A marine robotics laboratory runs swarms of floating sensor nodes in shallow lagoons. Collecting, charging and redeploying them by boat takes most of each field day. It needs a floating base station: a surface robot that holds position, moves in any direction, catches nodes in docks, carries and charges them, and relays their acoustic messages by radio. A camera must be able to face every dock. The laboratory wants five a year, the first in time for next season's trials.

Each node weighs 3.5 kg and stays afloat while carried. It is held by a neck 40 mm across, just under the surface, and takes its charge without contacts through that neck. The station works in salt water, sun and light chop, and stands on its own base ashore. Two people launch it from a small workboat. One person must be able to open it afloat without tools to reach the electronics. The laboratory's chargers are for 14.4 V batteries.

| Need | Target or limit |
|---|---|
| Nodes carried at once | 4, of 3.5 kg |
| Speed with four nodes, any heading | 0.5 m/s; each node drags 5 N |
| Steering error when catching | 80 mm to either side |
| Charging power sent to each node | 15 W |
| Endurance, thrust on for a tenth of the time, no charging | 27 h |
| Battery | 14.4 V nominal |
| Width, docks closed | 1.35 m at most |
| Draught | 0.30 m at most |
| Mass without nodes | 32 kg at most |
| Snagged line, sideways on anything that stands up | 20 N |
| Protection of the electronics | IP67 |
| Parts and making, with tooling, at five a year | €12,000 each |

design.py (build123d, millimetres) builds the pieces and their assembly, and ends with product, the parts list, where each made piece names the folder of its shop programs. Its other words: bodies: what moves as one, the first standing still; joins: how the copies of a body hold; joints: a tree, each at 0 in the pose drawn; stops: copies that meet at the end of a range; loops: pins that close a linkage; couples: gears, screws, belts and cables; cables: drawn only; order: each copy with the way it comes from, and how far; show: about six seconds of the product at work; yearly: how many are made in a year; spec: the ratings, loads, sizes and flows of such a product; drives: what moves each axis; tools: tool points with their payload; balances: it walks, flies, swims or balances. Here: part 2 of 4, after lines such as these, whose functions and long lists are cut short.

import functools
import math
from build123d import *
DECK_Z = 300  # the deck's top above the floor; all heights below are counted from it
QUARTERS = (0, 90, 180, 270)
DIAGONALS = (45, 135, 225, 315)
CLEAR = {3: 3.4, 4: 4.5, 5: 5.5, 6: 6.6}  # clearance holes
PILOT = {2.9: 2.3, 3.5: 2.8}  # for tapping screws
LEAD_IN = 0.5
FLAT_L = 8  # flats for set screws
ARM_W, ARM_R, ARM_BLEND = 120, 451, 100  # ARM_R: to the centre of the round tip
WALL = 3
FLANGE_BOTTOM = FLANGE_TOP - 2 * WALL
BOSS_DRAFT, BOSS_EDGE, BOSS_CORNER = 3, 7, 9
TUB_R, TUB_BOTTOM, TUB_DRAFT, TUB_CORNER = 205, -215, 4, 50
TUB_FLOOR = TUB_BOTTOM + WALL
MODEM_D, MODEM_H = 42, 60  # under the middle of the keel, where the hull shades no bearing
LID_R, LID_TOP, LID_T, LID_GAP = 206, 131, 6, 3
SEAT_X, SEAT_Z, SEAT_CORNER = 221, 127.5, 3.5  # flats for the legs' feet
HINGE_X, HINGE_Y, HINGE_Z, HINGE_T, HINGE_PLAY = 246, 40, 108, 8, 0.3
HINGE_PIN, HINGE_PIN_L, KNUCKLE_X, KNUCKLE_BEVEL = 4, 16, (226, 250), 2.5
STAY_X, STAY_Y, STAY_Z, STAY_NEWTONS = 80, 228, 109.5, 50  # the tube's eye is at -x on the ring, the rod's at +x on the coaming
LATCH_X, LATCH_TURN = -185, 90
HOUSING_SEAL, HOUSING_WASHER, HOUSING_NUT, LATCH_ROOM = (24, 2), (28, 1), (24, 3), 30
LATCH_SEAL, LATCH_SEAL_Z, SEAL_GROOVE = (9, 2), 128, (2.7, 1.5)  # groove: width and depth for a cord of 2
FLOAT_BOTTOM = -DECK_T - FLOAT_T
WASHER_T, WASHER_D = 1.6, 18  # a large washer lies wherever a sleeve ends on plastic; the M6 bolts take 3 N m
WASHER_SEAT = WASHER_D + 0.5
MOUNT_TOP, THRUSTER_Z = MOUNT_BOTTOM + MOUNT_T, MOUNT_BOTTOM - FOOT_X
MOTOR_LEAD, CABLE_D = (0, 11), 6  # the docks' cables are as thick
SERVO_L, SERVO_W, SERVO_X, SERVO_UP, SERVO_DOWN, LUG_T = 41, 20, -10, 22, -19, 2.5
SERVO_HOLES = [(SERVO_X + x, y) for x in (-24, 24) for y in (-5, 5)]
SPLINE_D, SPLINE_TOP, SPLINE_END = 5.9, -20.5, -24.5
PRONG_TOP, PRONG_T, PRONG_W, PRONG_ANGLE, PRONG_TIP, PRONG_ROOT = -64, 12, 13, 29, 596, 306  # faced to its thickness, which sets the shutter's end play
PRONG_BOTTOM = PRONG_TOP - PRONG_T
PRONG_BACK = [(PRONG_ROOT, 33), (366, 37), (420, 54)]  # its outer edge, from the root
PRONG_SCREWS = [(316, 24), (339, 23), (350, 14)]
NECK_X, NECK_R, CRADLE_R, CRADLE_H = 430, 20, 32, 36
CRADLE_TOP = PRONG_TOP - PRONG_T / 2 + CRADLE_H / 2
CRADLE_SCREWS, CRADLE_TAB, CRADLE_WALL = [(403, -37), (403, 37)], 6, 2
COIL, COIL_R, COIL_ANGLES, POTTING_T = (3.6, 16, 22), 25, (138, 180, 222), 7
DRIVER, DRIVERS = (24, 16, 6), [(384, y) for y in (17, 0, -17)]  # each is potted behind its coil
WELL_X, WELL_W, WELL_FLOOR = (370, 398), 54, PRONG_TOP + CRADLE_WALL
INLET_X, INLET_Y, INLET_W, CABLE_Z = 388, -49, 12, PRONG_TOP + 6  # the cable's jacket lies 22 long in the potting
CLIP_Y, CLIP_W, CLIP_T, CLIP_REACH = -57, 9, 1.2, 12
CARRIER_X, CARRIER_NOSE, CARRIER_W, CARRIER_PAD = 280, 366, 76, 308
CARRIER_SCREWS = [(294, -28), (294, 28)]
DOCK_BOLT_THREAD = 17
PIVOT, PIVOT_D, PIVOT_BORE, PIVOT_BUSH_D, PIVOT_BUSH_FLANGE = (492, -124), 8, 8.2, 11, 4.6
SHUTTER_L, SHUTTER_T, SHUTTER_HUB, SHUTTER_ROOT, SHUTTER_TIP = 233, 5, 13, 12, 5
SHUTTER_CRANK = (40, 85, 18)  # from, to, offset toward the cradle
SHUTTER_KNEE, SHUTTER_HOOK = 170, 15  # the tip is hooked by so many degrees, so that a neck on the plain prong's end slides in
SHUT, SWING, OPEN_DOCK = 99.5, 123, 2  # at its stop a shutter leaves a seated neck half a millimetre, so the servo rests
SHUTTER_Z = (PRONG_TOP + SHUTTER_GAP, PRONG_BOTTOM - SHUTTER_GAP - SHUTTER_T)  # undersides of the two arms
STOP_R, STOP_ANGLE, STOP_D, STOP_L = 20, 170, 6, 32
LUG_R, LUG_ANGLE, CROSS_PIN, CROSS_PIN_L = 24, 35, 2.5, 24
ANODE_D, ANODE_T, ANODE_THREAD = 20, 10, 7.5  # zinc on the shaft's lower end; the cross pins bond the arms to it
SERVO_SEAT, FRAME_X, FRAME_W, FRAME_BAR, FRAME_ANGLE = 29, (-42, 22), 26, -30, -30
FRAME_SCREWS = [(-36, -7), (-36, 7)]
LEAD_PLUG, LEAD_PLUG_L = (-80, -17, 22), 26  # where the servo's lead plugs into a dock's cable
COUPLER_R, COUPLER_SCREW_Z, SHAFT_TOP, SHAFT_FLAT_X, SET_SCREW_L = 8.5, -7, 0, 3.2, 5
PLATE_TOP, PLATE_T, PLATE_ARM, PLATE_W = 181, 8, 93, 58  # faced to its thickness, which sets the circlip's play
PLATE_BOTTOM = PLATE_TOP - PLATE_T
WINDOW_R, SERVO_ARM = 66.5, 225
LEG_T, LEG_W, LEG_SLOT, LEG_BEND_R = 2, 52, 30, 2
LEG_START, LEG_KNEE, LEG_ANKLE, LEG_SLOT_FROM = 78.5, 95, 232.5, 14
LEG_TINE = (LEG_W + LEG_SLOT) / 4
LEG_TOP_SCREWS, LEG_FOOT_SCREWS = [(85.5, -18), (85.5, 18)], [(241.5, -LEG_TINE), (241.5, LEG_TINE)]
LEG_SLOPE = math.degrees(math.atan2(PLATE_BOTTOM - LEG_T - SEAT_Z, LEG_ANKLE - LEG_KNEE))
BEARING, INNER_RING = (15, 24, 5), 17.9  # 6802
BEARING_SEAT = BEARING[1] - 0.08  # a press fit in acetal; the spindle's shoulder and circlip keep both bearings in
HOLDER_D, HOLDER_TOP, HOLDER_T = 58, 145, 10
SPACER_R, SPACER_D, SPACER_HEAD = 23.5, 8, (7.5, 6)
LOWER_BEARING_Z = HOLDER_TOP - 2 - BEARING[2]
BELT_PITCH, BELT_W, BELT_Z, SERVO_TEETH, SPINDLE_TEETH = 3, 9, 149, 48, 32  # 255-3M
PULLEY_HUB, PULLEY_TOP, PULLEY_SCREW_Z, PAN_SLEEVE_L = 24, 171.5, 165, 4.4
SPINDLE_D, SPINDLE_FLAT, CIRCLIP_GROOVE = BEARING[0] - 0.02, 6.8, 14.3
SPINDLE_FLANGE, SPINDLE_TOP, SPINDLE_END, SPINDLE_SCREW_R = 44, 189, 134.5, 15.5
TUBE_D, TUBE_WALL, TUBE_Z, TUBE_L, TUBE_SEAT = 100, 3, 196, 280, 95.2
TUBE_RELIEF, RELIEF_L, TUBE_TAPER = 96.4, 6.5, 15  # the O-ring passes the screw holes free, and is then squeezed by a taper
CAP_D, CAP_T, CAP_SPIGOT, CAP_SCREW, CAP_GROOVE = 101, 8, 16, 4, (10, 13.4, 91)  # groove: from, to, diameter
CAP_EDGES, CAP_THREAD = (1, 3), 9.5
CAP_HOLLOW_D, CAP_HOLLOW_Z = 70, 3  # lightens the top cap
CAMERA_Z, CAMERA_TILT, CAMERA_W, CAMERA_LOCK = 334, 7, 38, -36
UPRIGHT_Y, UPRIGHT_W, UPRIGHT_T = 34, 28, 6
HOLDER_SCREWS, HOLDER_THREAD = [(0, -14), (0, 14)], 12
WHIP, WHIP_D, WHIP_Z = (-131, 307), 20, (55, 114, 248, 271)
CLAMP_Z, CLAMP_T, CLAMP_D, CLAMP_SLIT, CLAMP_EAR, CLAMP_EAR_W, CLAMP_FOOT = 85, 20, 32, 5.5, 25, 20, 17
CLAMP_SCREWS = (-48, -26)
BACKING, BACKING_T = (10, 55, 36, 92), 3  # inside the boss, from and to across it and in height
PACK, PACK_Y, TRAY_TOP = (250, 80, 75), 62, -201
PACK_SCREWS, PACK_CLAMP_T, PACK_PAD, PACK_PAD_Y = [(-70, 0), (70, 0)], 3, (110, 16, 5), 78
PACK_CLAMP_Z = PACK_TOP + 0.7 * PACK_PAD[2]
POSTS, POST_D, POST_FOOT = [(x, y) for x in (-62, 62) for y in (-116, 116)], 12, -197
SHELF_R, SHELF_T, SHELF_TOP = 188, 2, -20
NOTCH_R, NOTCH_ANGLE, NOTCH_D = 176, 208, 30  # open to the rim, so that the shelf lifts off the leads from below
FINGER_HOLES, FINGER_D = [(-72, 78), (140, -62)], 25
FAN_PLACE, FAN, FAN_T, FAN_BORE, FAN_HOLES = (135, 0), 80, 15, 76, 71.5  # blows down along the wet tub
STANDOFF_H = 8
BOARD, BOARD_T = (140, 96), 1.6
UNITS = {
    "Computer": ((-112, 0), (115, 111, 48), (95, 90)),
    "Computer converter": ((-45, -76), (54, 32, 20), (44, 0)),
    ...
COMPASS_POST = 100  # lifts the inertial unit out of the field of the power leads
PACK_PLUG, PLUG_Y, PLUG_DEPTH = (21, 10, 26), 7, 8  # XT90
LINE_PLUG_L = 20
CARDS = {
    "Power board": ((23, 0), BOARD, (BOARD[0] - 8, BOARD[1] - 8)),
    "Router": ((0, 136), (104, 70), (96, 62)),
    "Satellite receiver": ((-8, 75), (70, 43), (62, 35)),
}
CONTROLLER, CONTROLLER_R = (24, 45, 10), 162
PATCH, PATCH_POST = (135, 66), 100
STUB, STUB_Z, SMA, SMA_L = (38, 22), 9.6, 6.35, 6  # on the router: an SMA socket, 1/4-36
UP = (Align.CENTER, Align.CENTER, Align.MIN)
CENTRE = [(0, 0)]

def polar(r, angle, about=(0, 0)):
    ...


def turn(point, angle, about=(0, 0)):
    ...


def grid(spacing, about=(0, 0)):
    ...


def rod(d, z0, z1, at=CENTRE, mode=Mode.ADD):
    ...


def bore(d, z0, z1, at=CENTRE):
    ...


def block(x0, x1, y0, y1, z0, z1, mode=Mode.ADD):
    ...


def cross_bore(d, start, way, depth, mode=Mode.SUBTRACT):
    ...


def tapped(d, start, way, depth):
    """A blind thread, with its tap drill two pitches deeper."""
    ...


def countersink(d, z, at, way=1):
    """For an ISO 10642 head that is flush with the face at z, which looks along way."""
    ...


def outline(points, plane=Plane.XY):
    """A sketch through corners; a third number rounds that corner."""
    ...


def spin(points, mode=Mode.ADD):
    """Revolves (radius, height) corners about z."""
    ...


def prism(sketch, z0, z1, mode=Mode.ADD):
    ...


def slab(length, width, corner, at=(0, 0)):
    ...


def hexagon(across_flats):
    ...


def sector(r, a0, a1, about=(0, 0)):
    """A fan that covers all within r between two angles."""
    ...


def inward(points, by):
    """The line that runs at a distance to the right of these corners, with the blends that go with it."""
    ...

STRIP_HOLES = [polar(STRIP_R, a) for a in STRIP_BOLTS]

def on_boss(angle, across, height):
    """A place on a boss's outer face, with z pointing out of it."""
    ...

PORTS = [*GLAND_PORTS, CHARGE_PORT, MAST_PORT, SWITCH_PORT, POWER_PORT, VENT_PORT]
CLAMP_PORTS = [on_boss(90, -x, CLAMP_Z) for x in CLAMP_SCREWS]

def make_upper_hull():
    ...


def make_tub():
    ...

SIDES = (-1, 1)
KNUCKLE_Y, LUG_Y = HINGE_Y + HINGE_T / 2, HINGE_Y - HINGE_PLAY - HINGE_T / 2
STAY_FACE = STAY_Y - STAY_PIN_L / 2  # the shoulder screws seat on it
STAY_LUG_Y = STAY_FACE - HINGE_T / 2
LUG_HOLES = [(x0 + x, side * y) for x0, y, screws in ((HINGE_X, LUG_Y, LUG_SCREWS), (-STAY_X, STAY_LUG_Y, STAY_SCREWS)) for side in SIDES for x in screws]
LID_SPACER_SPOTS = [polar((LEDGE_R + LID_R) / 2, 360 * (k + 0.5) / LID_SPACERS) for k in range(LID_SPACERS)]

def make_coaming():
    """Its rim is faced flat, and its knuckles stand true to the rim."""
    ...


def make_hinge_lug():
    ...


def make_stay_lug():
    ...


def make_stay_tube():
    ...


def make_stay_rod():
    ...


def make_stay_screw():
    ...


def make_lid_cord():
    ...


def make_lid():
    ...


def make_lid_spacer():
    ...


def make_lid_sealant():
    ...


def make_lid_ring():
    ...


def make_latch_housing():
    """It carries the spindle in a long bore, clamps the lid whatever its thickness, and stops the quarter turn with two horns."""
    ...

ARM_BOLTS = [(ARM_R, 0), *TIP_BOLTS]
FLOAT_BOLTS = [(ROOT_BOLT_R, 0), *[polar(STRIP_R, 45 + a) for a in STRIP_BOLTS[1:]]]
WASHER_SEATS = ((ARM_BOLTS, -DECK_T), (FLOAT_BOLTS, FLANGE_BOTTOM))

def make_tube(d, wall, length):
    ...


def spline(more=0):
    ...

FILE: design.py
def spline_socket():
    """The 25-tooth socket of a horn, with the web that its M3 screw bears on."""
    prism(spline(0.02), SPLINE_END, SPLINE_TOP, Mode.SUBTRACT)
    bore(3.2, SPLINE_END - 2, SPLINE_END)


# ---------------------------------------------------------------- docks
CROTCH = NECK_X - NECK_R / math.sin(math.radians(PRONG_ANGLE))
STOP = polar(STOP_R, STOP_ANGLE, PIVOT)
FRAME_FEET = [turn(p, FRAME_ANGLE, PIVOT) for p in FRAME_SCREWS]
CLIP_SCREW = (INLET_X + CLIP_REACH, CLIP_Y)
CARRIER_HOLES = [(x, side * y) for side in (1, -1) for x, y in PRONG_SCREWS]


def carrier_outline(nose=True):
    w = CARRIER_W / 2
    front = [(CARRIER_NOSE - 22, -w, 6), (CARRIER_NOSE, -w + 14, 6), (CARRIER_NOSE, w - 14, 6), (CARRIER_NOSE - 22, w, 6)] if nose else [(CARRIER_PAD, -w), (CARRIER_PAD, w)]
    return outline([(CARRIER_X, -w, 5), *front, (CARRIER_X, w, 5)])


def make_carrier():
    with BuildPart() as part:
        prism(carrier_outline(), PRONG_TOP, FLOAT_BOTTOM)
        prism(carrier_outline(False), FLOAT_BOTTOM, FLANGE_BOTTOM)
        bore(WASHER_SEAT, FLOAT_BOTTOM - WASHER_T, FLOAT_BOTTOM, STRIP_HOLES[:1])
        bore(CLEAR[4], PRONG_TOP, FLOAT_BOTTOM, CARRIER_HOLES)
        tapped(6, (*STRIP_HOLES[0], FLOAT_BOTTOM), (0, 0, -1), DOCK_BOLT_THREAD)
        for p in CARRIER_SCREWS:
            tapped(5, (*p, FLANGE_BOTTOM), (0, 0, -1), 16)
    return part.part


@functools.cache
def prong_outline(servo):
    """The plain prong on +y, or the one on -y with the web that carries the shutter."""
    reach = (PRONG_TIP - CROTCH) / math.cos(math.radians(PRONG_ANGLE)) + 4
    along = lambda s, off: turn((s, off), PRONG_ANGLE, (CROTCH, 0))
    edge = [(PRONG_ROOT, 0), (NECK_X, 0), along(40, 0), (*along(reach, 0), 3), (*along(reach, PRONG_W), 3)]
    if servo:
        web = lambda x, y: turn((x, y), -FRAME_ANGLE, (PIVOT[0], -PIVOT[1]))
        edge += [(*along(160, PRONG_W), 10), (*web(19, -19), 15), (*web(19, 19), 15), (*web(-50, 19), 25), (*PRONG_BACK[1], 30), (*PRONG_BACK[0], 5)]
    else:
        edge += [(*along(150, PRONG_W), 60), (*PRONG_BACK[2], 60), (*PRONG_BACK[1], 60), (*PRONG_BACK[0], 5)]
    with BuildSketch() as sketch:
        add(outline([(p[0], -p[1] if servo else p[1], *p[2:]) for p in edge]))
        with Locations((NECK_X, 0)):
            Circle(CRADLE_R + 0.2, mode=Mode.SUBTRACT)
    return sketch.sketch


def on_side(spots, side):
    return [(x, y) for x, y in spots if y * side > 0]


def make_plain_prong():
    with BuildPart() as part:
        prism(prong_outline(False), PRONG_BOTTOM, PRONG_TOP)
        bore(CLEAR[4], PRONG_BOTTOM, PRONG_TOP, on_side(CARRIER_HOLES, 1))
        bore(4, PRONG_BOTTOM, PRONG_TOP, on_side(CRADLE_SCREWS, 1))
    return part.part


def make_servo_prong():
    with BuildPart() as part:
        prism(prong_outline(True), PRONG_BOTTOM, PRONG_TOP)
        bore(CLEAR[4], PRONG_BOTTOM, PRONG_TOP, on_side(CARRIER_HOLES, -1))
        bore(4, PRONG_BOTTOM, PRONG_TOP, on_side(CRADLE_SCREWS, -1) + [CLIP_SCREW])
        bore(PIVOT_BUSH_D, PRONG_BOTTOM, PRONG_TOP, [PIVOT])
        bore(STOP_D - 0.05, PRONG_BOTTOM, PRONG_TOP, [STOP])
        bore(4, PRONG_BOTTOM, PRONG_TOP, FRAME_FEET)
    return part.part


def well_outline(more=0):
    """The well for the drivers, with the inlet for the cable."""
    x0, x1 = WELL_X
    with BuildSketch() as sketch:
        add(slab(x1 - x0 + 2 * more, WELL_W + 2 * more, 1 + more, ((x0 + x1) / 2, 0)))
        add(slab(INLET_W + 2 * more, 2 * more - INLET_Y, 1 + more, (INLET_X, INLET_Y / 2)))
    return sketch.sketch


def potting_outline():
    with BuildSketch() as sketch:
        with Locations((NECK_X, 0)):
            Circle(CRADLE_R - CRADLE_WALL)
            with Locations((-CRADLE_R, 0)):
                Rectangle(CRADLE_R, 2 * NECK_R + 8)
            Circle(NECK_R + 2.8, mode=Mode.SUBTRACT)
        add(sector(2 * CRADLE_R, 115, 245, (NECK_X, 0)), mode=Mode.INTERSECT)
    return sketch.sketch


def potting(mode):
    prism(potting_outline(), CRADLE_TOP - POTTING_T, CRADLE_TOP, mode)
    prism(well_outline(), WELL_FLOOR, CRADLE_TOP, mode)
    cross_bore(CABLE_D, (INLET_X, -WELL_W / 2, CABLE_Z), (0, -1, 0), 30)


COIL_PLACES = [Pos(*polar(COIL_R, a, (NECK_X, 0)), CRADLE_TOP - POTTING_T - COIL[2]) * Rot(0, 0, a) for a in COIL_ANGLES]


def make_cradle():
    bottom = CRADLE_TOP - CRADLE_H
    x, y = CRADLE_SCREWS[1]
    with BuildPart() as part:
        rod(2 * CRADLE_R, bottom, CRADLE_TOP, [(NECK_X, 0)])
        prism(well_outline(CRADLE_WALL), PRONG_TOP, CRADLE_TOP)
        block(WELL_X[1] - 4, NECK_X - 10, -WELL_W / 2, WELL_W / 2, PRONG_TOP, CRADLE_TOP)
        prism(slab(18, 2 * y + 14, 5, (x - 1, 0)), PRONG_TOP, PRONG_TOP + CRADLE_TAB)
        prism(outline([(CROTCH, 0, NECK_R), polar(150, -PRONG_ANGLE, (CROTCH, 0)), polar(150, PRONG_ANGLE, (CROTCH, 0))]), bottom, CRADLE_TOP, Mode.SUBTRACT)
        block(NECK_X + 8, NECK_X + CRADLE_R, -CRADLE_R, CRADLE_R, bottom, CRADLE_TOP, Mode.SUBTRACT)
        for z, way in ((CRADLE_TOP, -1), (bottom, 1)):  # the neck's two cones ride in on these
            with Locations(Plane((NECK_X, 0, z), z_dir=(0, 0, way))):
                Cone(NECK_R + 1.5, NECK_R - 0.1, 8, align=UP, mode=Mode.SUBTRACT)
        potting(Mode.SUBTRACT)
        with Locations(*COIL_PLACES):
            Box(COIL[0] + 0.3, COIL[1] + 0.3, COIL[2], align=UP, mode=Mode.SUBTRACT)
        bore(CLEAR[4], PRONG_TOP, CRADLE_TOP, CRADLE_SCREWS)
    return part.part


def make_coil():
    with BuildPart() as part:
        block(0, COIL[0] / 2, -COIL[1] / 2, COIL[1] / 2, 0, COIL[2])  # ferrite back
        extrude(Plane.YZ * slab(COIL[1], COIL[2], 7, (0, COIL[2] / 2)), -COIL[0] / 2)
        extrude(Plane.YZ * slab(5, 11, 2, (0, COIL[2] / 2)), -COIL[0] / 2, mode=Mode.SUBTRACT)
    return part.part


def make_potting():
    with BuildPart() as part:
        potting(Mode.ADD)
        with Locations(*[(*p, WELL_FLOOR) for p in DRIVERS]):
            add(make_module(DRIVER), mode=Mode.SUBTRACT)
    return part.part


def make_cable_clip():
    height = CABLE_Z - PRONG_TOP
    with BuildPart() as part:
        cross_bore(2 * height - 1, (0, -CLIP_W / 2, height), (0, 1, 0), CLIP_W, Mode.ADD)
        prism(slab(CLIP_REACH + 7, CLIP_W, 2, ((CLIP_REACH + 3) / 2, 0)), 0, CLIP_T)
        cross_bore(CABLE_D, (0, -CLIP_W, height), (0, 1, 0), 2 * CLIP_W)
        bore(CLEAR[4], 0, CLIP_T, [(CLIP_REACH, 0)])
    return part.part


def make_servo_frame():
    x0, x1 = FRAME_X
    with BuildPart() as part:
        prism(slab(x1 - x0, FRAME_W, 2, ((x0 + x1) / 2, 0)), FRAME_BAR, SERVO_SEAT)
        prism(slab(12, FRAME_W, 2, (x0 + 6, 0)), PRONG_TOP, FRAME_BAR)  # foot, clear of the shutter's sweep
        extrude(outline([(x0 + 6, FRAME_BAR), (x0 + 6, FRAME_BAR - 18), (x0 + 30, FRAME_BAR)], Plane.XZ), 4, both=True)
        extrude(Plane.XZ * slab(x1 - x0 - 16, SERVO_SEAT - FRAME_BAR - 16, 2, ((x0 + x1) / 2, (SERVO_SEAT + FRAME_BAR) / 2)), FRAME_W, both=True, mode=Mode.SUBTRACT)
        prism(slab(SERVO_L + 0.6, SERVO_W + 0.6, 2, (SERVO_X, 0)), 0, SERVO_SEAT, Mode.SUBTRACT)
        bore(PIVOT_D + 1, FRAME_BAR, 0)
        cross_bore(6, (0, 0, COUPLER_SCREW_Z), (*polar(1, SHUT - SWING - FRAME_ANGLE), 0), x1 + 3)  # for the set screw's key
        bore(PILOT[2.9], SERVO_SEAT - 9, SERVO_SEAT, SERVO_HOLES)
        bore(PILOT[3.5], PRONG_TOP, PRONG_TOP + 17, FRAME_SCREWS)
    return part.part


def make_lead_plug():  # its two halves and their coupling ring are drawn as one
    return make_turned([(4, 0), (5.3, 4), (5.3, 8), (6.2, 8), (6.2, 15), (5.3, 15), (5.3, LEAD_PLUG_L - 4), (4, LEAD_PLUG_L)], CABLE_D)


def make_coupler():
    with BuildPart() as part:
        spin([(0, SPLINE_TOP), (9.5, SPLINE_TOP), (9.5, SPLINE_TOP - 3), (COUPLER_R, SPLINE_TOP - 4), (COUPLER_R, -43), (0, -43)])
        spline_socket()
        bore(PIVOT_D, -43, SPLINE_END - 2)
        cross_bore(4, (0, 0, COUPLER_SCREW_Z - SERVO_SEAT), (1, 0, 0), COUPLER_R + 1)
    return part.part


SHAFT_D, SHAFT_END = PIVOT_D - 0.06, SHUTTER_Z[1] - 10


def make_shutter_shaft():
    with BuildPart() as part:
        rod(SHAFT_D, SHAFT_END, SHAFT_TOP)
        chamfer(part.edges().filter_by(GeomType.CIRCLE), LEAD_IN)
        block(SHAFT_FLAT_X, 5, -5, 5, COUPLER_SCREW_Z - FLAT_L / 2, COUPLER_SCREW_Z + FLAT_L / 2, Mode.SUBTRACT)
        for z in SHUTTER_Z:
            cross_bore(CROSS_PIN, (0, -5, z + SHUTTER_T / 2), (0, 1, 0), 10)
        tapped(4, (0, 0, SHAFT_END), (0, 0, 1), ANODE_THREAD)
    return part.part


BUSH_SEAT_R, BUSH_L = PIVOT_BUSH_D / 2 + 0.045, PRONG_T / 2 - 0.25
PIVOT_BUSH = [(PIVOT_BORE / 2, -BUSH_L), (BUSH_SEAT_R - 0.3, -BUSH_L), (BUSH_SEAT_R, 0.8 - BUSH_L), (BUSH_SEAT_R, 0),
              (7.5, 0), (7.5, PIVOT_BUSH_FLANGE), (PIVOT_BORE / 2, PIVOT_BUSH_FLANGE)]


def make_pivot_bush():  # the arms keep it in
    with BuildPart() as part:
        spin(PIVOT_BUSH)
    return part.part


@functools.cache
def shutter_outline():
    """One lug on its hub meets the stop pin when shut, the other when open."""
    start, end, crank = SHUTTER_CRANK
    pin = math.degrees(math.asin((STOP_D / 2 + 0.02) / STOP_R))
    shut, opened = STOP_ANGLE - SHUT - pin, STOP_ANGLE - SHUT + SWING + pin
    face = crank + SHUTTER_ROOT - 3
    lean = math.atan2(SHUTTER_TIP - face, SHUTTER_L - end)
    knee = face + (SHUTTER_KNEE - end) * math.tan(lean)
    tip = knee + (SHUTTER_L - SHUTTER_KNEE) * math.tan(lean + math.radians(SHUTTER_HOOK))
    with BuildSketch() as sketch:
        add([sector(LUG_R, 0, shut), sector(LUG_R, opened, opened + LUG_ANGLE)])
        Circle(LUG_R, mode=Mode.INTERSECT)
        Circle(SHUTTER_HUB)
        add(outline([(0, -SHUTTER_ROOT), (start + 4, -SHUTTER_ROOT, 40), (end + 3, crank - SHUTTER_ROOT + 1, 30), (SHUTTER_KNEE, knee - SHUTTER_ROOT - 2, 150),
                     (SHUTTER_L, tip - 2 * SHUTTER_TIP, 3), (SHUTTER_L, tip, 3), (SHUTTER_KNEE, knee, 130), (end, face, 40), (start, SHUTTER_ROOT - 2, 30), (0, SHUTTER_ROOT - 2)]))
        fillet([v for v in sketch.vertices() if abs(Vector(v).length - LUG_R) < 0.01], 1.5)
    return sketch.sketch


def make_shutter_arm():
    with BuildPart() as part:
        prism(shutter_outline(), 0, SHUTTER_T)
        bore(PIVOT_D, 0, SHUTTER_T)
        cross_bore(CROSS_PIN, (0, -SHUTTER_HUB, SHUTTER_T / 2), (0, 1, 0), 2 * SHUTTER_HUB)
    return part.part


# ---------------------------------------------------------------- mast
PAN_SERVO = turn((WINDOW_R, SERVO_X), SERVO_ARM)
BELT_ANGLE = math.degrees(math.atan2(PAN_SERVO[1], PAN_SERVO[0]))
SPACERS = [polar(SPACER_R, BELT_ANGLE + a) for a in (85, 180, 275)]
PAN_SERVO_HOLES = [turn(p, SERVO_ARM - 90, PAN_SERVO) for p in SERVO_HOLES]
PLATE_LEG_HOLES = [turn(p, a) for a in DIAGONALS for p in LEG_TOP_SCREWS]
SPINDLE_SCREWS = [polar(SPINDLE_SCREW_R, a) for a in (0, 120, 240)]
LEG_LINE = [(LEG_START, PLATE_BOTTOM - LEG_T), (LEG_KNEE, PLATE_BOTTOM - LEG_T, LEG_BEND_R),
            (LEG_ANKLE, SEAT_Z, LEG_BEND_R + LEG_T), (LEG_FOOT_SCREWS[0][0] + (LEG_W - LEG_SLOT) / 4, SEAT_Z)]


def make_mast_leg():
    slope = Plane((LEG_KNEE, 0, PLATE_BOTTOM - LEG_T), x_dir=(1, 0, -math.tan(math.radians(LEG_SLOPE))), z_dir=(math.tan(math.radians(LEG_SLOPE)), 0, 1))
    toe = LEG_FOOT_SCREWS[0][0]
    with BuildPart() as part:
        extrude(outline(LEG_LINE + inward(LEG_LINE, -LEG_T)[::-1], Plane.XZ), LEG_W / 2, both=True)
        extrude(slope * slab(200, LEG_SLOT, 5, (LEG_SLOT_FROM + 100, 0)), 20, both=True, mode=Mode.SUBTRACT)
        block(toe, toe + 10, -LEG_W, LEG_W, SEAT_Z - 1, SEAT_Z + 5, Mode.SUBTRACT)
        rod((LEG_W - LEG_SLOT) / 2, SEAT_Z, SEAT_Z + LEG_T, LEG_FOOT_SCREWS)
        bore(5.3, SEAT_Z, SEAT_Z + LEG_T, LEG_FOOT_SCREWS)
        bore(CLEAR[4], PLATE_BOTTOM - LEG_T, PLATE_BOTTOM, LEG_TOP_SCREWS)
    return part.part


def plate_outline():
    w = PLATE_W / 2
    return outline([(*turn(p, a), r) for a in DIAGONALS for *p, r in ((PLATE_ARM, -w, 4), (PLATE_ARM, w, 4), (w, w, 6))])


def plate_window():
    """The servo slides along the arm, within its lugs' holes, to tension the belt."""
    return slab(SERVO_W + 2, SERVO_L + 0.6, 2, (WINDOW_R, 0))


def make_pan_plate():
    with BuildPart() as part:
        prism(plate_outline(), PLATE_BOTTOM, PLATE_TOP)
        for a in DIAGONALS:
            prism(Rot(0, 0, a) * plate_window(), PLATE_BOTTOM, PLATE_TOP, Mode.SUBTRACT)
        bore(BEARING_SEAT, PLATE_TOP - BEARING[2], PLATE_TOP)
        with Locations(Plane((0, 0, PLATE_TOP), z_dir=(0, 0, -1))):
            Cone(BEARING_SEAT / 2 + LEAD_IN, BEARING_SEAT / 2, LEAD_IN, align=UP, mode=Mode.SUBTRACT)
        bore(BEARING[1] - 3, PLATE_BOTTOM, PLATE_TOP)
        bore(3, PLATE_BOTTOM, PLATE_TOP, PAN_SERVO_HOLES)
        bore(4, PLATE_BOTTOM, PLATE_TOP, PLATE_LEG_HOLES + SPACERS)
    return part.part


def make_bearing_holder():
    bottom = HOLDER_TOP - HOLDER_T
    with BuildPart() as part:
        rod(HOLDER_D, bottom, HOLDER_TOP)
        bore(BEARING_SEAT, bottom, LOWER_BEARING_Z + BEARING[2])
        chamfer(part.faces().sort_by(Axis.Z)[0].edges(), LEAD_IN)
        bore(BEARING[1] - 3, bottom, HOLDER_TOP)
        bore(CLEAR[4], bottom, HOLDER_TOP, SPACERS)
        bore(SPACER_HEAD[0], bottom, bottom + SPACER_HEAD[1], SPACERS)
    return part.part


def make_pan_spacer():
    return make_tube(SPACER_D, (SPACER_D - CLEAR[4]) / 2, PLATE_BOTTOM - HOLDER_TOP)


PAN_SLEEVE_D, PAN_SLEEVE_BORE = INNER_RING - 0.1, BEARING[0] + 0.1


def make_pan_sleeve():  # between the pulley and each inner ring
    return make_tube(PAN_SLEEVE_D, (PAN_SLEEVE_D - PAN_SLEEVE_BORE) / 2, PAN_SLEEVE_L)


CIRCLIP_Z = LOWER_BEARING_Z - 1.3
SPINDLE_PROFILE = [(0, SPINDLE_END), (SPINDLE_D / 2 - LEAD_IN, SPINDLE_END), (SPINDLE_D / 2, SPINDLE_END + LEAD_IN), (SPINDLE_D / 2, PLATE_TOP), (PAN_SLEEVE_D / 2, PLATE_TOP),
                   (PAN_SLEEVE_D / 2, SPINDLE_TOP - 4), (SPINDLE_FLANGE / 2, SPINDLE_TOP - 4), (SPINDLE_FLANGE / 2, SPINDLE_TOP), (0, SPINDLE_TOP)]


def make_spindle():
    with BuildPart() as part:
        spin(SPINDLE_PROFILE)
        spin([(CIRCLIP_GROOVE / 2, CIRCLIP_Z), (9, CIRCLIP_Z), (9, CIRCLIP_Z + 1.1), (CIRCLIP_GROOVE / 2, CIRCLIP_Z + 1.1)], Mode.SUBTRACT)  # DIN 471 groove
        block(SPINDLE_FLAT, 9, -6, 6, PULLEY_SCREW_Z - FLAT_L / 2, PULLEY_SCREW_Z + FLAT_L / 2, Mode.SUBTRACT)
        bore(CLEAR[4], SPINDLE_TOP - 4, SPINDLE_TOP, SPINDLE_SCREWS)
        countersink(4, SPINDLE_TOP - 4, SPINDLE_SCREWS, -1)
    return part.part


def pulley_r(teeth):
    return teeth * BELT_PITCH / (2 * math.pi) - 0.38


def pulley(teeth, z):
    """The toothed rim of a 3M pulley, for a belt whose lower edge is at z."""
    rod(2 * pulley_r(teeth), z - 0.5, z + BELT_W + 0.5)
    bore(1.8, z - 0.5, z + BELT_W + 0.5, [polar(pulley_r(teeth) - 0.35, 360 * k / teeth) for k in range(teeth)])


def make_servo_pulley():
    """It has no flanges, so that it slides into the belt from below."""
    with BuildPart() as part:
        pulley(SERVO_TEETH, BELT_Z - PLATE_TOP)
        rod(12, SPLINE_END, SPLINE_TOP)
        spline_socket()
        bore(9, BELT_Z - PLATE_TOP - 2, SPLINE_END - 2)
    return part.part


def make_spindle_pulley():
    with BuildPart() as part:
        pulley(SPINDLE_TEETH, BELT_Z)
        for face in (BELT_Z - 1.5, BELT_Z + BELT_W + 0.5):
            rod(2 * pulley_r(SPINDLE_TEETH) + 5, face, face + 1)  # flanges
        rod(PULLEY_HUB, BELT_Z, PULLEY_TOP)
        bore(BEARING[0], BELT_Z - 2, PULLEY_TOP)
        cross_bore(4, (0, 0, PULLEY_SCREW_Z), (1, 0, 0), PULLEY_HUB / 2 + 1)
    return part.part


def make_belt():
    span = math.hypot(*PAN_SERVO)
    lean = math.degrees(math.asin((pulley_r(SERVO_TEETH) - pulley_r(SPINDLE_TEETH)) / span))
    with BuildPart() as part:
        for back, mode in ((1.3, Mode.ADD), (0, Mode.SUBTRACT)):
            small, large = pulley_r(SPINDLE_TEETH) + back, pulley_r(SERVO_TEETH) + back
            a, b, c, d = polar(small, 90 + lean), polar(small, -90 - lean), polar(large, -90 - lean, (span, 0)), polar(large, 90 + lean, (span, 0))
            with BuildSketch():
                with BuildLine():
                    ThreePointArc(a, (-small, 0), b)
                    Line(b, c)
                    ThreePointArc(c, (span + large, 0), d)
                    Line(d, a)
                make_face()
            extrude(amount=BELT_W, mode=mode)
    return part.part


SPIGOT_R, PILOT_R = TUBE_SEAT / 2 - 0.1, TUBE_RELIEF / 2 - 0.1
SPIGOT = [(SPIGOT_R - LEAD_IN, CAP_SPIGOT), (SPIGOT_R, CAP_SPIGOT - 1), (SPIGOT_R, RELIEF_L + 1), (PILOT_R, RELIEF_L - 0.3), (PILOT_R, 0)]


def cap(edge):
    """A tube cap with its shoulder on z = 0 and its spigot up."""
    low, high, groove = CAP_GROOVE
    spin([(0, -CAP_T), (0, CAP_SPIGOT), *SPIGOT[:2], (SPIGOT_R, high), (groove / 2, high), (groove / 2, low), (SPIGOT_R, low), *SPIGOT[2:], (CAP_D / 2, 0), (CAP_D / 2, -CAP_T, edge)])
    for a in QUARTERS:
        tapped(3, (*polar(PILOT_R, a), CAP_SCREW), (*polar(-1, a), 0), CAP_THREAD)


def make_base_cap():
    with BuildPart() as part:
        cap(CAP_EDGES[0])
        bore(SPINDLE_FLANGE + 0.1, -CAP_T, SPINDLE_TOP - TUBE_Z)
        for p in SPINDLE_SCREWS:
            tapped(4, (*p, SPINDLE_TOP - TUBE_Z), (0, 0, 1), 10)
        for p in HOLDER_SCREWS:
            tapped(4, (*p, CAP_SPIGOT), (0, 0, -1), HOLDER_THREAD)
    return part.part


def make_top_cap():
    with BuildPart() as part:
        cap(CAP_EDGES[1])
        bore(CAP_HOLLOW_D, CAP_HOLLOW_Z, CAP_SPIGOT)
        bore(16, -CAP_T, CAP_SPIGOT)  # M16 x 1.5
    return part.part

TAPER_END = RELIEF_L + (TUBE_RELIEF - TUBE_SEAT) / 2 / math.tan(math.radians(TUBE_TAPER))
TUBE_MOUTH = [(TUBE_RELIEF / 2 + 0.3, 0), (TUBE_RELIEF / 2, 0.8), (TUBE_RELIEF / 2, RELIEF_L), (TUBE_SEAT / 2, TAPER_END),
              (TUBE_SEAT / 2, CAP_SPIGOT + 1), (TUBE_D / 2 - TUBE_WALL, CAP_SPIGOT + 2)]


def make_camera_tube():
    with BuildPart() as part:
        spin([(TUBE_D / 2, TUBE_L), (TUBE_D / 2, 0), *TUBE_MOUTH, *[(r, TUBE_L - z) for r, z in TUBE_MOUTH[::-1]]])
        for z in (CAP_SCREW, TUBE_L - CAP_SCREW):
            for a in QUARTERS:
                cross_bore(3.2, (0, 0, z), (*polar(1, a), 0), TUBE_D)
    return part.part


CAMERA_SCREWS = [(0, CAMERA_Z), turn((0, CAMERA_LOCK), CAMERA_TILT, (0, CAMERA_Z))]  # x and height


def make_camera_holder():
    foot, top = TUBE_Z + CAP_SPIGOT, TUBE_Z + TUBE_L - CAP_SPIGOT - 1
    with BuildPart() as part:
        prism(slab(UPRIGHT_W, 2 * UPRIGHT_Y, 2), foot, top)
        extrude(Plane.YZ * slab(2 * (UPRIGHT_Y - UPRIGHT_T), top, 3, (0, foot + UPRIGHT_T + top / 2)), UPRIGHT_W, both=True, mode=Mode.SUBTRACT)
        for x, z in CAMERA_SCREWS:
            cross_bore(12, (x, -UPRIGHT_Y, z), (0, 1, 0), 2 * UPRIGHT_Y, Mode.ADD)
            cross_bore(CLEAR[4], (x, -UPRIGHT_Y, z), (0, 1, 0), 2 * UPRIGHT_Y)
        block(-UPRIGHT_W, UPRIGHT_W, -CAMERA_W / 2, CAMERA_W / 2, foot + 20, top, Mode.SUBTRACT)
        for z, height in ((410, 80), (255, 56)):
            extrude(Plane.XZ * slab(UPRIGHT_W - 14, height, 4, (0, z)), UPRIGHT_Y, both=True, mode=Mode.SUBTRACT)
        bore(CLEAR[4], foot, foot + UPRIGHT_T, HOLDER_SCREWS)
    return part.part


CAMERA_ENDS = (-108, 102)


def make_camera():
    w = CAMERA_W / 2
    with BuildPart() as part:
        prism(outline([(-31, -w, 7), (10, -w, 10), (24, -w + 6, 5), (24, w - 6, 5), (10, w, 10), (-31, w, 7)]), *CAMERA_ENDS)
        for z in (60, 8, -15):  # emitter, colour lens, infrared lens
            cross_bore(15, (-31, 0, z), (1, 0, 0), 2)
            cross_bore(8, (-30.5, 0, z), (1, 0, 0), 2, Mode.ADD)
        for z in (0, CAMERA_LOCK):
            for side in (-1, 1):
                cross_bore(4, (0, side * w, z), (0, -side, 0), 8)
    return part.part


TIE_W, TIE_T, MAST_CABLE, PAN_LEAD = 2.5, 1, 4.5, 2.5


def make_tie(width, height, corner):
    """A cable tie about z, round a bundle of this size, with its lock on +x."""
    with BuildPart() as part:
        prism(slab(width + 2 * TIE_T, height + 2 * TIE_T, corner + TIE_T), -TIE_W / 2, TIE_W / 2)
        block(width / 2, width / 2 + 4.5, -2, 2, -2.2, 2.2)
        prism(slab(width, height, corner), -3, 3, Mode.SUBTRACT)
    return part.part


# ---------------------------------------------------------------- antenna and hull fittings
CLAMP_PLACE = Pos(on_boss(90, 0, CLAMP_Z).position) * Rot(BOSS_DRAFT, 0, 0) * Pos(0, 0.2, 0)  # it stands on the high spots of the formed wall
CLAMP_EYE = (WHIP[0], (WHIP[1] - CLAMP_PLACE.position.Y) / math.cos(math.radians(BOSS_DRAFT)))
CLAMP_LOW = -5
WHIP_WAY = (0, math.sin(math.radians(BOSS_DRAFT)), math.cos(math.radians(BOSS_DRAFT)))  # upright, seen from the bracket
PINCH = (CLAMP_EYE[0] + CLAMP_EAR - 4, CLAMP_EYE[1] + CLAMP_EAR_W / 2, CLAMP_LOW + CLAMP_T / 2)


@functools.cache
def clamp_outline():
    x, y = CLAMP_EYE
    with BuildSketch() as sketch:
        ear, slit = x + CLAMP_EAR + 1, y - CLAMP_SLIT / 2
        add(outline([(x, y - 7), (-85, y - 16, 20), (CLAMP_SCREWS[0] - 12, 0, 3), (CLAMP_SCREWS[1] + 8, 0, 2), (CLAMP_SCREWS[1] + 8, CLAMP_FOOT, 4),
                     (-62, CLAMP_FOOT, 20), (-80, slit, 20), (ear, slit, 4.2), (ear, y + CLAMP_EAR_W / 2, 2), (x, y + CLAMP_EAR_W / 2)]))
        with Locations((x, y)):
            Circle(CLAMP_D / 2)
        fillet([v for v in sketch.vertices() if abs(math.dist((v.X, v.Y), (x, y)) - CLAMP_D / 2) < 0.01], 4.2)
    return sketch.sketch


def make_antenna_bracket():
    x, y = CLAMP_EYE
    with BuildPart() as part:
        prism(clamp_outline(), CLAMP_LOW, CLAMP_LOW + CLAMP_T)
        block(x, x + CLAMP_EAR + 6, y - CLAMP_SLIT / 2, y + CLAMP_SLIT / 2, CLAMP_LOW, CLAMP_LOW + CLAMP_T, Mode.SUBTRACT)
        cross_bore(WHIP_D, Vector(x, y, 0) - Vector(WHIP_WAY) * 10, WHIP_WAY, 40)
        cross_bore(CLEAR[4], PINCH, (0, -1, 0), CLAMP_EAR_W / 2)
        cross_bore(4, PINCH, (0, -1, 0), CLAMP_D)
        for screw in CLAMP_SCREWS:
            tapped(5, (screw, 0, 0), (0, 1, 0), 10)
    return part.part


def backing_outline():
    """Across the boss and up it, from the line of the screws."""
    x0, x1, z0, z1 = BACKING
    return slab(x1 - x0, z1 - z0, 3, ((x0 + x1) / 2, (z0 + z1) / 2 - CLAMP_Z))


def make_backing_plate():
    with BuildPart() as part:
        prism(backing_outline(), 0, BACKING_T)
        bore(CLEAR[5], 0, BACKING_T, [(-x, 0) for x in CLAMP_SCREWS])
    return part.part


def make_turned(points, bore_d=0):
    with BuildPart() as part:
        spin([(bore_d / 2, points[0][1]), *points, (bore_d / 2, points[-1][1])])
    return part.part


def make_whip_ferrule():
    r, (low, high) = WHIP_D / 2, WHIP_Z[:2]
    return make_turned([(5, low - 8), (5, low), (r - 1, low), (r - 1, low + 16), (r, low + 17), (r, high)])


def make_whip():
    return make_turned([(WHIP_D / 2, WHIP_Z[1]), (WHIP_D / 2, WHIP_Z[3] - 3)])


def make_whip_cap():
    with BuildPart() as part:
        spin([(0, WHIP_Z[2]), (11.5, WHIP_Z[2]), (12.5, WHIP_Z[3], 3), (0, WHIP_Z[3])])
        bore(WHIP_D, WHIP_Z[2], WHIP_Z[3] - 3)
    return part.part


GLAND_H, STEM_L = 24, 10
PORT_SEAL_T, SCREW_SEAL_T, SQUEEZE = 2, 1.2, 0.2  # sealing washers, and the share by which they are squeezed
PORT_GAP, SCREW_GAP = (1 - SQUEEZE) * PORT_SEAL_T, (1 - SQUEEZE) * SCREW_SEAL_T


def make_gland():
    with BuildPart() as part:
        spin([(0, -STEM_L), (8, -STEM_L), (8, 0), (7.6, 0), (7.6, 5.5), (10, 5.5), (10, GLAND_H, 5), (0, GLAND_H)])
        prism(hexagon(19), 0, 3.5)
        prism(hexagon(20.2), 7, 16)
        bore(6.4, -STEM_L, GLAND_H)
    return part.part


def make_socket(d):
    """A sealed bulkhead socket with an M16 x 1.5 stem."""
    with BuildPart() as part:
        spin([(0, -STEM_L - 3), (8, -STEM_L - 3), (8, 0), (d / 2, 0), (d / 2, 5, 1), (9, 5), (9, 16), (0, 16)])
        bore(12, 6, 16)
    return part.part


PLUG_END = 46


def make_mast_plug():
    with BuildPart() as part:
        spin([(0, 6), (6, 6), (6, 16), (9, 16), (9, 7), (12, 7), (12, 26, 2), (8, 27), (5, PLUG_END), (0, PLUG_END)])
    return part.part


def make_charge_cap():
    ribs = [(r - cut, 26 + 7 * k + dz) for k, r in enumerate((10, 9.5, 8.5, 7.5, 6)) for cut, dz in ((1.5, 0), (1.5, 2), (0, 2.5), (0, 6.5))]
    with BuildPart() as part:
        spin([(0, 16), (8.75, 16), (8.75, 6), (11, 6), (11, 25), *ribs, (0, ribs[-1][1])])
    return part.part


def make_stop_switch():
    return make_turned([(6, -30), (6, -14), (8, -14), (8, 0), (11, 0), (11, 4), (7, 4), (7, 9), (12, 9), (12, 15, 3)])


def make_power_switch():
    return make_turned([(6, -30), (6, -14), (8, -14), (8, 0), (11, 0), (11, 3), (7, 3), (7, 5, 1)])


def make_vent():
    with BuildPart() as part:
        spin([(0, -STEM_L), (8, -STEM_L), (8, 0), (10, 0), (10, 8, 2), (0, 8)])
        prism(hexagon(20.2), 0, 4)
    return part.part


MODEM_STEM = 12


def make_modem():
    with BuildPart() as part:
        spin([(0, -MODEM_H), (MODEM_D / 2, -MODEM_H, 8), (MODEM_D / 2, 0), (8, 0), (8, MODEM_STEM), (0, MODEM_STEM)])
        spin([(11.6, 0), (11.6, -2), (14.9, -2), (14.9, 0)], Mode.SUBTRACT)  # for O-ring 24 x 2.5
    return part.part


# ---------------------------------------------------------------- inside the hull
CLAMP_NUT_Z = PACK_CLAMP_Z - 6


def make_battery_tray():
    length, width = PACK[0] + 1, PACK[1] + 1
    with BuildPart() as part:
        prism(slab(length + 5, 2 * PACK_Y + width + 5, 4), TRAY_TOP - 3, TRAY_TOP + 12)
        for y in (-PACK_Y, PACK_Y):
            prism(slab(length, width, 2, (0, y)), TRAY_TOP, TRAY_TOP + 12, Mode.SUBTRACT)
            for x in (-92, -31, 31, 92):
                prism(slab(42, 56, 8, (x, y)), TRAY_TOP - 3, TRAY_TOP, Mode.SUBTRACT)
        prism(slab(length, 2 * PACK_Y - width - 5, 2), TRAY_TOP, TRAY_TOP + 12, Mode.SUBTRACT)
        for x in (POSTS[0][0], POSTS[-1][0]):
            prism(slab(12, 2 * POSTS[-1][1], 3, (x, 0)), TUB_FLOOR, TRAY_TOP - 1)  # runners, bonded to the floor
        rod(18, TUB_FLOOR, POST_FOOT, POSTS)
        rod(16, TRAY_TOP - 1, PACK_CLAMP_Z, PACK_SCREWS)
        bore(CLEAR[5], TUB_FLOOR, POST_FOOT, POSTS)
        bore(10, TUB_FLOOR, POST_FOOT - 7, POSTS)
        bore(CLEAR[5], PACK_CLAMP_Z - 16, PACK_CLAMP_Z, PACK_SCREWS)
        reach = PACK_SCREWS[1][0] + 4.8
        block(-reach, reach, -4.15, 4.15, CLAMP_NUT_Z - 5, CLAMP_NUT_Z, Mode.SUBTRACT)  # slots for the M5 nuts
        bore(30, TUB_FLOOR, TRAY_TOP)  # over the modem's nut
    return part.part


PACK_POLES = [(-112, -14), (-112, 14)]


def make_pack():
    with BuildPart() as part:
        prism(slab(*PACK[:2], 6), 0, PACK[2])
        fillet(part.faces().sort_by(Axis.Z)[-1].edges(), 3)
        rod(9, PACK[2], PACK[2] + 5, PACK_POLES)  # sleeves of the insulated leads
    return part.part


def pack_clamp_outline():
    x, reach = PACK_SCREWS[1][0] + 14, PACK_PAD_Y + 9
    with BuildSketch() as sketch:
        add(slab(2 * x, 2 * reach, 8))
        add(slab(2 * x - 56, 2 * reach - 36, 10), mode=Mode.SUBTRACT)
        with Locations(*PACK_SCREWS):
            Circle(CLEAR[5] / 2, mode=Mode.SUBTRACT)
    return sketch.sketch


def make_pack_clamp():
    with BuildPart() as part:
        prism(pack_clamp_outline(), 0, PACK_CLAMP_T)
    return part.part


POST_L, POST_THREAD = SHELF_TOP - SHELF_T - POST_FOOT, 12


def make_shelf_post():
    with BuildPart() as part:
        rod(POST_D, 0, POST_L)
        chamfer(part.edges().filter_by(GeomType.CIRCLE), LEAD_IN)
        tapped(5, (0, 0, 0), (0, 0, 1), POST_THREAD)
        tapped(5, (0, 0, POST_L), (0, 0, -1), POST_THREAD)
    return part.part


NOTCH = polar(NOTCH_R, NOTCH_ANGLE)
FAN_FEET = grid((FAN_HOLES, FAN_HOLES), FAN_PLACE)
UNIT_FEET = [p for place, _, spacing in UNITS.values() for p in grid(spacing, place)]
CARD_FEET = [p for place, _, spacing in CARDS.values() for p in grid(spacing, place)]


def shelf_outline():
    with BuildSketch() as sketch:
        Circle(SHELF_R)
        for d, spots in ((CLEAR[5], [*POSTS, PATCH]), (CLEAR[3], UNIT_FEET), (4.2, CARD_FEET), (NOTCH_D, [NOTCH]),
                         (FINGER_D, FINGER_HOLES), (FAN_BORE, [FAN_PLACE]), (CLEAR[4], FAN_FEET)):
            with Locations(*spots):
                Circle(d / 2, mode=Mode.SUBTRACT)
    return sketch.sketch


def make_shelf():
    with BuildPart() as part:
        prism(shelf_outline(), -SHELF_T, 0)
    return part.part


def make_grommet():
    r = NOTCH_D / 2
    with BuildPart() as part:
        add(make_turned([(r + 3, -SHELF_T - 2), (r + 3, -SHELF_T), (r, -SHELF_T), (r, 0), (r + 3, 0), (r + 3, 2)], NOTCH_D - 4))
        block(SHELF_R - NOTCH_R - 1, NOTCH_D, -NOTCH_D, NOTCH_D, -5, 5, Mode.SUBTRACT)  # cut open
    return part.part


def make_fan():  # its impeller and guard are left out
    with BuildPart() as part:
        prism(slab(FAN, FAN, 4), 0, FAN_T)
        bore(FAN_BORE, 0, FAN_T)
        rod(32, 1, FAN_T)
        for a in QUARTERS[:2]:
            prism(Rot(0, 0, a) * slab(FAN - 1, 5, 0.5), FAN_T - 2, FAN_T)
        bore(CLEAR[4], 0, FAN_T, grid((FAN_HOLES, FAN_HOLES)))
    return part.part


PLUG_SPOTS = [(0, -PLUG_Y), (0, PLUG_Y)]


def plug_outline(at=(0, 0)):
    x, y = PACK_PLUG[0] / 2, PACK_PLUG[1] / 2
    return Pos(*at) * outline([(-x, -y), (x - 3, -y), (x, 3 - y), (x, y - 3), (x - 3, y), (-x, y)])


def make_pack_plug():
    with BuildPart() as part:
        prism(plug_outline(), 0, PACK_PLUG[2])
    return part.part


def make_line_plug():  # both halves are drawn as one
    with BuildPart() as part:
        prism(slab(12, 9, 2), 0, LINE_PLUG_L)
        bore(CABLE_D, 0, LINE_PLUG_L)
    return part.part


def make_unit(name):
    _, (length, width, height), spacing = UNITS[name]
    with BuildPart() as part:
        prism(slab(length, width, min(length, width) / 10), 0, height)
        chamfer(part.faces().sort_by(Axis.Z)[-1].edges(), 1)
        if "converter" in name:
            for k in range(-3, 4):
                block(4.5 * k - 1, 4.5 * k + 1, -width, width, height - 5, height, Mode.SUBTRACT)  # fins
        if name == "Computer":
            for k in range(-4, 5):
                block(-30, 30, 8 * k - 1.5, 8 * k + 1.5, height - 2, height, Mode.SUBTRACT)  # vents
        if name == "Pack socket":
            for spot in PLUG_SPOTS:
                prism(plug_outline(spot), height - PLUG_DEPTH, height, Mode.SUBTRACT)
        bore(3, 0, 6, grid(spacing))
    return part.part


def make_card(name, parts=()):
    _, size, spacing = CARDS[name]
    with BuildPart() as part:
        prism(slab(*size, 3), 0, BOARD_T)
        for x, y, length, width, height in parts:
            block(x - length / 2, x + length / 2, y - width / 2, y + width / 2, BOARD_T, BOARD_T + height)
        bore(3.2, 0, BOARD_T, grid(spacing))
    return part.part


def make_router():
    with BuildPart() as part:
        add(make_card("Router", [(-32, 0, 20, 46, 14), (0, 0, 30, 30, 5), (*STUB, 8, 8, STUB_Z - BOARD_T)]))
        rod(SMA, STUB_Z, STUB_Z + SMA_L, [STUB])
    return part.part


def make_stub_antenna():
    with BuildPart() as part:
        add(make_turned([(5, 0), (5, 20), (4, 22), (3.5, 84, 3)]))
        bore(SMA, 0, SMA_L + 1)
    return part.part


def make_power_board():
    return make_card("Power board")


def make_module(size):
    """A small board with its shrink-wrapped parts."""
    with BuildPart() as part:
        prism(slab(*size[:2], 1), 0, 2)
        prism(slab(size[0] - 3, size[1] - 3, 2), 2, size[2])
    return part.part


def make_spacer(d, across, length, stud):
    with BuildPart() as part:
        prism(hexagon(across), 0, length)
        rod(d, length, length + stud)
        bore(d, 0, 12)
    return part.part


def make_patch_post():
    return make_spacer(5, 8, PATCH_POST, 8)


def make_compass_post():
    return make_spacer(3, 5.5, COMPASS_POST, 5)


def make_patch_antenna():
    with BuildPart() as part:
        spin([(0, 0), (24, 0), (22, 16, 8), (0, 16)])
        bore(5, 0, 10)
    return part.part


# ---------------------------------------------------------------- fasteners, bearings and seals
def make_screw(kind, d, length):
    r = d / 2
    cap_r, button_r = 0.75 * d + 0.5, min(0.95 * d, 5.25)
    heads = {
        "cap": [(cap_r, 0), (cap_r, 0.9 * d), (0.9 * cap_r, d)],
        "button": [(button_r, 0), (button_r, 0.08 * d), (0.7 * d, 0.36 * d), (0.38 * d, 0.55 * d)],
        "tapping": [(0.95 * d, 0), (0.95 * d, 0.48 * d), (0.62 * d, 0.83 * d)],
        "countersunk": [(1.12 * d, 0)],
        "set": [],
    }[kind]
    tip = [(0.1 * d, -length), (r, 0.8 * d - length)] if kind == "tapping" else [(0.38 * d, -length), (r, 0.12 * d - length)]
    shank = [*tip, (r, -0.62 * d if kind == "countersunk" else 0), *heads]
    with BuildPart() as part:
        spin([(0, -length), *shank, (0, shank[-1][1])])
        top = shank[-1][1]
        if kind == "tapping":
            for x, y in ((0.45 * d, 0.08 * d), (0.08 * d, 0.45 * d)):
                block(-x, x, -y, y, top - 0.4 * d, top, Mode.SUBTRACT)
        else:
            prism(hexagon({"cap": 0.8, "set": 0.5}.get(kind, 0.62) * d), top - 0.4 * d, top, Mode.SUBTRACT)
    return part.part


def make_eye_bolt(length):
    with BuildPart() as part:
        spin([(0, -length), (2.4, -length), (3, 0.6 - length), (3, 0), (8.5, 0), (8.5, 3), (5, 7), (0, 7)])
        with Locations(Plane.XZ.shift_origin((0, 0, 16.5))):
            Torus(11, 3)
    return part.part


def make_locking_nut(d):
    across, nut, top = {4: (7, 3.2, 5), 6: (10, 5.2, 7), 10: (16, 8.4, 11.4)}[d]
    with BuildPart() as part:
        prism(hexagon(across), 0, nut)
        spin([(0, nut), (0.47 * across, nut), (0.4 * across, top), (0, top)])
        bore(d, 0, top)
    return part.part


def make_nut(d, across, height):
    with BuildPart() as part:
        prism(hexagon(across), 0, height)
        bore(d, 0, height)
    return part.part


def make_ring(bore_d, d, z0, z1):
    return make_turned([(d / 2, z0), (d / 2, z1)], bore_d)


def make_sealing_washer(bore_d, d, thickness):
    return make_ring(bore_d, d, -SQUEEZE * thickness / 2, (1 - SQUEEZE / 2) * thickness)


def make_grooved_pin(d, length):  # its ridges are not drawn
    r = d / 2
    return make_turned([(r - LEAD_IN, 0), (r, LEAD_IN), (r, length - LEAD_IN), (r - LEAD_IN, length)])


def make_circlip():
    with BuildPart() as part:
        rod(CIRCLIP_GROOVE + 4, 0, 1)
        bore(CIRCLIP_GROOVE, 0, 1)
        block(0, CIRCLIP_GROOVE, -1, 1, 0, 1, Mode.SUBTRACT)
    return part.part


def make_o_ring(bore_d, cord):
    with BuildPart() as part:
        Torus((bore_d + cord) / 2, cord / 2)
    return part.part


def make_box(length, width, height):
    with BuildPart() as part:
        prism(slab(length, width, 1), 0, height)
    return part.part


# ---------------------------------------------------------------- places
DECK = Pos(0, 0, DECK_Z)
ARMS = [DECK * Rot(0, 0, a) for a in DIAGONALS]
DOCKS = [DECK * Rot(0, 0, a) for a in QUARTERS]
THRUSTERS = [arm * Location(Plane((ARM_R, 0, THRUSTER_Z), x_dir=(0, 0, 1), z_dir=(0, -1, 0))) for arm in ARMS]
FRAMES = [dock * Pos(*PIVOT) * Rot(0, 0, FRAME_ANGLE) for dock in DOCKS]
SHUTTERS = [dock * Pos(*PIVOT) * Rot(0, 0, SHUT - SWING * (k == OPEN_DOCK)) for k, dock in enumerate(DOCKS)]
PAN_SERVO_PLACE = DECK * Pos(*PAN_SERVO, PLATE_TOP) * Rot(0, 0, SERVO_ARM - 90)
SERVOS = [frame * Pos(0, 0, SERVO_SEAT) for frame in FRAMES] + [PAN_SERVO_PLACE]
OUTPUTS = [shutter * Pos(0, 0, SERVO_SEAT) for shutter in SHUTTERS] + [PAN_SERVO_PLACE]
FLIP = Rot(180, 0, 0)
CAPS = [DECK * Pos(0, 0, TUBE_Z), DECK * Pos(0, 0, TUBE_Z + TUBE_L) * FLIP]
CAMERA = DECK * Pos(0, 0, CAMERA_Z) * Rot(0, -CAMERA_TILT, 0)
BEARINGS = [DECK * Pos(0, 0, z) for z in (PLATE_TOP - BEARING[2], LOWER_BEARING_Z)]
PAN_PLUG = DECK * Pos(14, -108, 182) * Rot(0, 0, 8) * Rot(0, 90, 0)
LATCH = DECK * Pos(LATCH_X, 0, 0)
SHELF = DECK * Pos(0, 0, SHELF_TOP)
CLAMP = DECK * CLAMP_PLACE
PACKS = [DECK * Pos(0, y, TRAY_TOP) for y in (-PACK_Y, PACK_Y)]
CONTROLLERS = [SHELF * Rot(0, 0, a) * Pos(CONTROLLER_R, 0, 0) for a in DIAGONALS]
HINGE = DECK * Pos(HINGE_X, 0, HINGE_Z)
TUBE_EYE, ROD_EYE = (DECK * Pos(x, 0, STAY_Z) for x in (-STAY_X, STAY_X))


def on(frames, spots=CENTRE, z=0, way=Location()):
    """A place at each spot of each frame."""
    return [frame * Pos(x, y, z) * way for frame in (frames if isinstance(frames, list) else [frames]) for x, y in spots]


def radial(frames, r, z, angles=(0,)):
    """Places whose z points away from each frame's axis."""
    return [frame * Rot(0, 0, a) * Pos(r, 0, z) * Rot(0, 90, 0) for frame in frames for a in angles]


def card(name):
    return SHELF * Pos(*CARDS[name][0], STANDOFF_H - SHELF_T)


def copies(piece, places):
    return [place * piece for place in places]


def fitting(port):
    return DECK * port * Pos(0, 0, PORT_GAP)


def pole(name, x=0, y=0):
    """A terminal on top of a unit."""
    (across, along), size, _ = UNITS[name]
    return across + x, along + y, size[2] + COMPASS_POST * (name == "Inertial unit")


def controller(k, x, y):
    return *turn((CONTROLLER_R + x, y), DIAGONALS[k]), CONTROLLER[2]


def pair(middle, y):
    """Places to either side of a pin's middle, with y up."""
    return [middle * Pos(0, side * y, 0) * Rot(90, 0, 0) for side in SIDES]


def heading(point, way):
    """A place whose z runs along a way, with x level."""
    return Location(Plane(point, x_dir=Vector(0, 0, 1).cross(way), z_dir=way))


def on_leg(along):
    """On the axis of the cables that lie on the front right leg's nearer tine."""
    slope = math.radians(LEG_SLOPE)
    underside = heading((along, -LEG_TINE, PLATE_BOTTOM - LEG_T - (along - LEG_KNEE) * math.tan(slope)), Vector(math.cos(slope), 0, -math.sin(slope)))
    return ARMS[3] * underside * Pos(0, LEG_T + MAST_CABLE / 2, 0)


MAST_LOOP = [Vector(p) + DECK.position for p in ((178, -206, 140), (184, -250, 110), (122, -304, 32), (72, -336, 116), (26, -346, 120), (0, -372, 92))]
LEG_TIES = [on_leg(along) for along in (160, 192)]
LOOP_TIES = [heading((MAST_LOOP[k] + MAST_LOOP[k + 1]) / 2, MAST_LOOP[k + 1] - MAST_LOOP[k]) for k in (0, 1, 3)]
PLUGGED = [*[controller(k, 4, 0) for k in range(4)], pole("Charge diode", -14), pole("Camera converter", 21, -8)]
PACK_PLUGS = on(SHELF * Pos(*pole("Pack socket")), PLUG_SPOTS, -PLUG_DEPTH)
COMPASS = UNITS["Inertial unit"]
TOP_PORT = Pos(0, 0, TUBE_Z + TUBE_L + CAP_T)
MODEM_PLACE = DECK * Pos(0, 0, TUB_BOTTOM)
LOCKNUTS = [DECK * port * Pos(0, 0, -WALL) * FLIP for port in PORTS] + [MODEM_PLACE * Pos(0, 0, WALL)]
CLAMP_BOLTS = [DECK * port * Pos(0, 0, -WALL - BACKING_T) * FLIP for port in CLAMP_PORTS]
LARGE_WASHERS = [*on(ARMS, FLOAT_BOLTS, FLOAT_BOTTOM, FLIP), *on(ARMS, ARM_BOLTS[:1]), *[p for spots, face in WASHER_SEATS for p in on(ARMS, spots, face, FLIP)],
                 *on(DOCKS, STRIP_HOLES[:1], FLANGE_BOTTOM, FLIP), *on(DOCKS, STRIP_HOLES[:1], FLOAT_BOTTOM, FLIP)]
STAYS = [(0, side * STAY_Y) for side in SIDES]
STAY_PINS = [eye * Pos(0, side * STAY_FACE, 0) * Rot(-90 * side, 0, 0) for eye in (TUBE_EYE, ROD_EYE) for side in SIDES]
CAP_SCREWS = radial(CAPS, TUBE_D / 2, CAP_SCREW, QUARTERS)
CAMERA_BOLTS = [DECK * Pos(x, side * UPRIGHT_Y, z) * Rot(-90 * side, 0, 0) for side in (-1, 1) for x, z in CAMERA_SCREWS]

if __name__ == "__main__":
    assembly = Compound(children=[
        DECK * make_upper_hull(),  # Upper hull-1
        DECK * make_tub(),  # Tub-1
        DECK * make_coaming(),  # Coaming-1
        *copies(make_grooved_pin(HINGE_PIN, HINGE_PIN_L), on(pair(HINGE, HINGE_Y), z=-HINGE_PIN_L / 2)),  # Hinge pin
        *copies(make_hinge_lug(), pair(HINGE, LUG_Y)),  # Hinge lug
        *copies(make_stay_lug(), pair(TUBE_EYE, STAY_LUG_Y)),  # Stay lug
        *copies(make_screw("button", 4, 12), on(DECK, LUG_HOLES, HINGE_Z, FLIP)),  # Hinge screw
        *copies(make_stay_tube(), on(TUBE_EYE, STAYS)),  # Stay tube
        *copies(make_stay_rod(), on(ROD_EYE, STAYS)),  # Stay rod
        *copies(make_stay_screw(), STAY_PINS),  # Stay screw
        DECK * make_lid_cord(),  # Lid cord-1
        DECK * make_lid(),  # Lid-1
        *copies(make_lid_spacer(), on(DECK, LID_SPACER_SPOTS)),  # Lid spacer
        DECK * make_lid_sealant(),  # Lid sealant-1
        DECK * make_lid_ring(),  # Lid ring-1
        LATCH * make_latch_housing(),  # Latch housing-1
        LATCH * Pos(0, 0, LID_TOP + SEAL_GROOVE[1] / 2) * make_o_ring(*HOUSING_SEAL),  # Housing seal-1
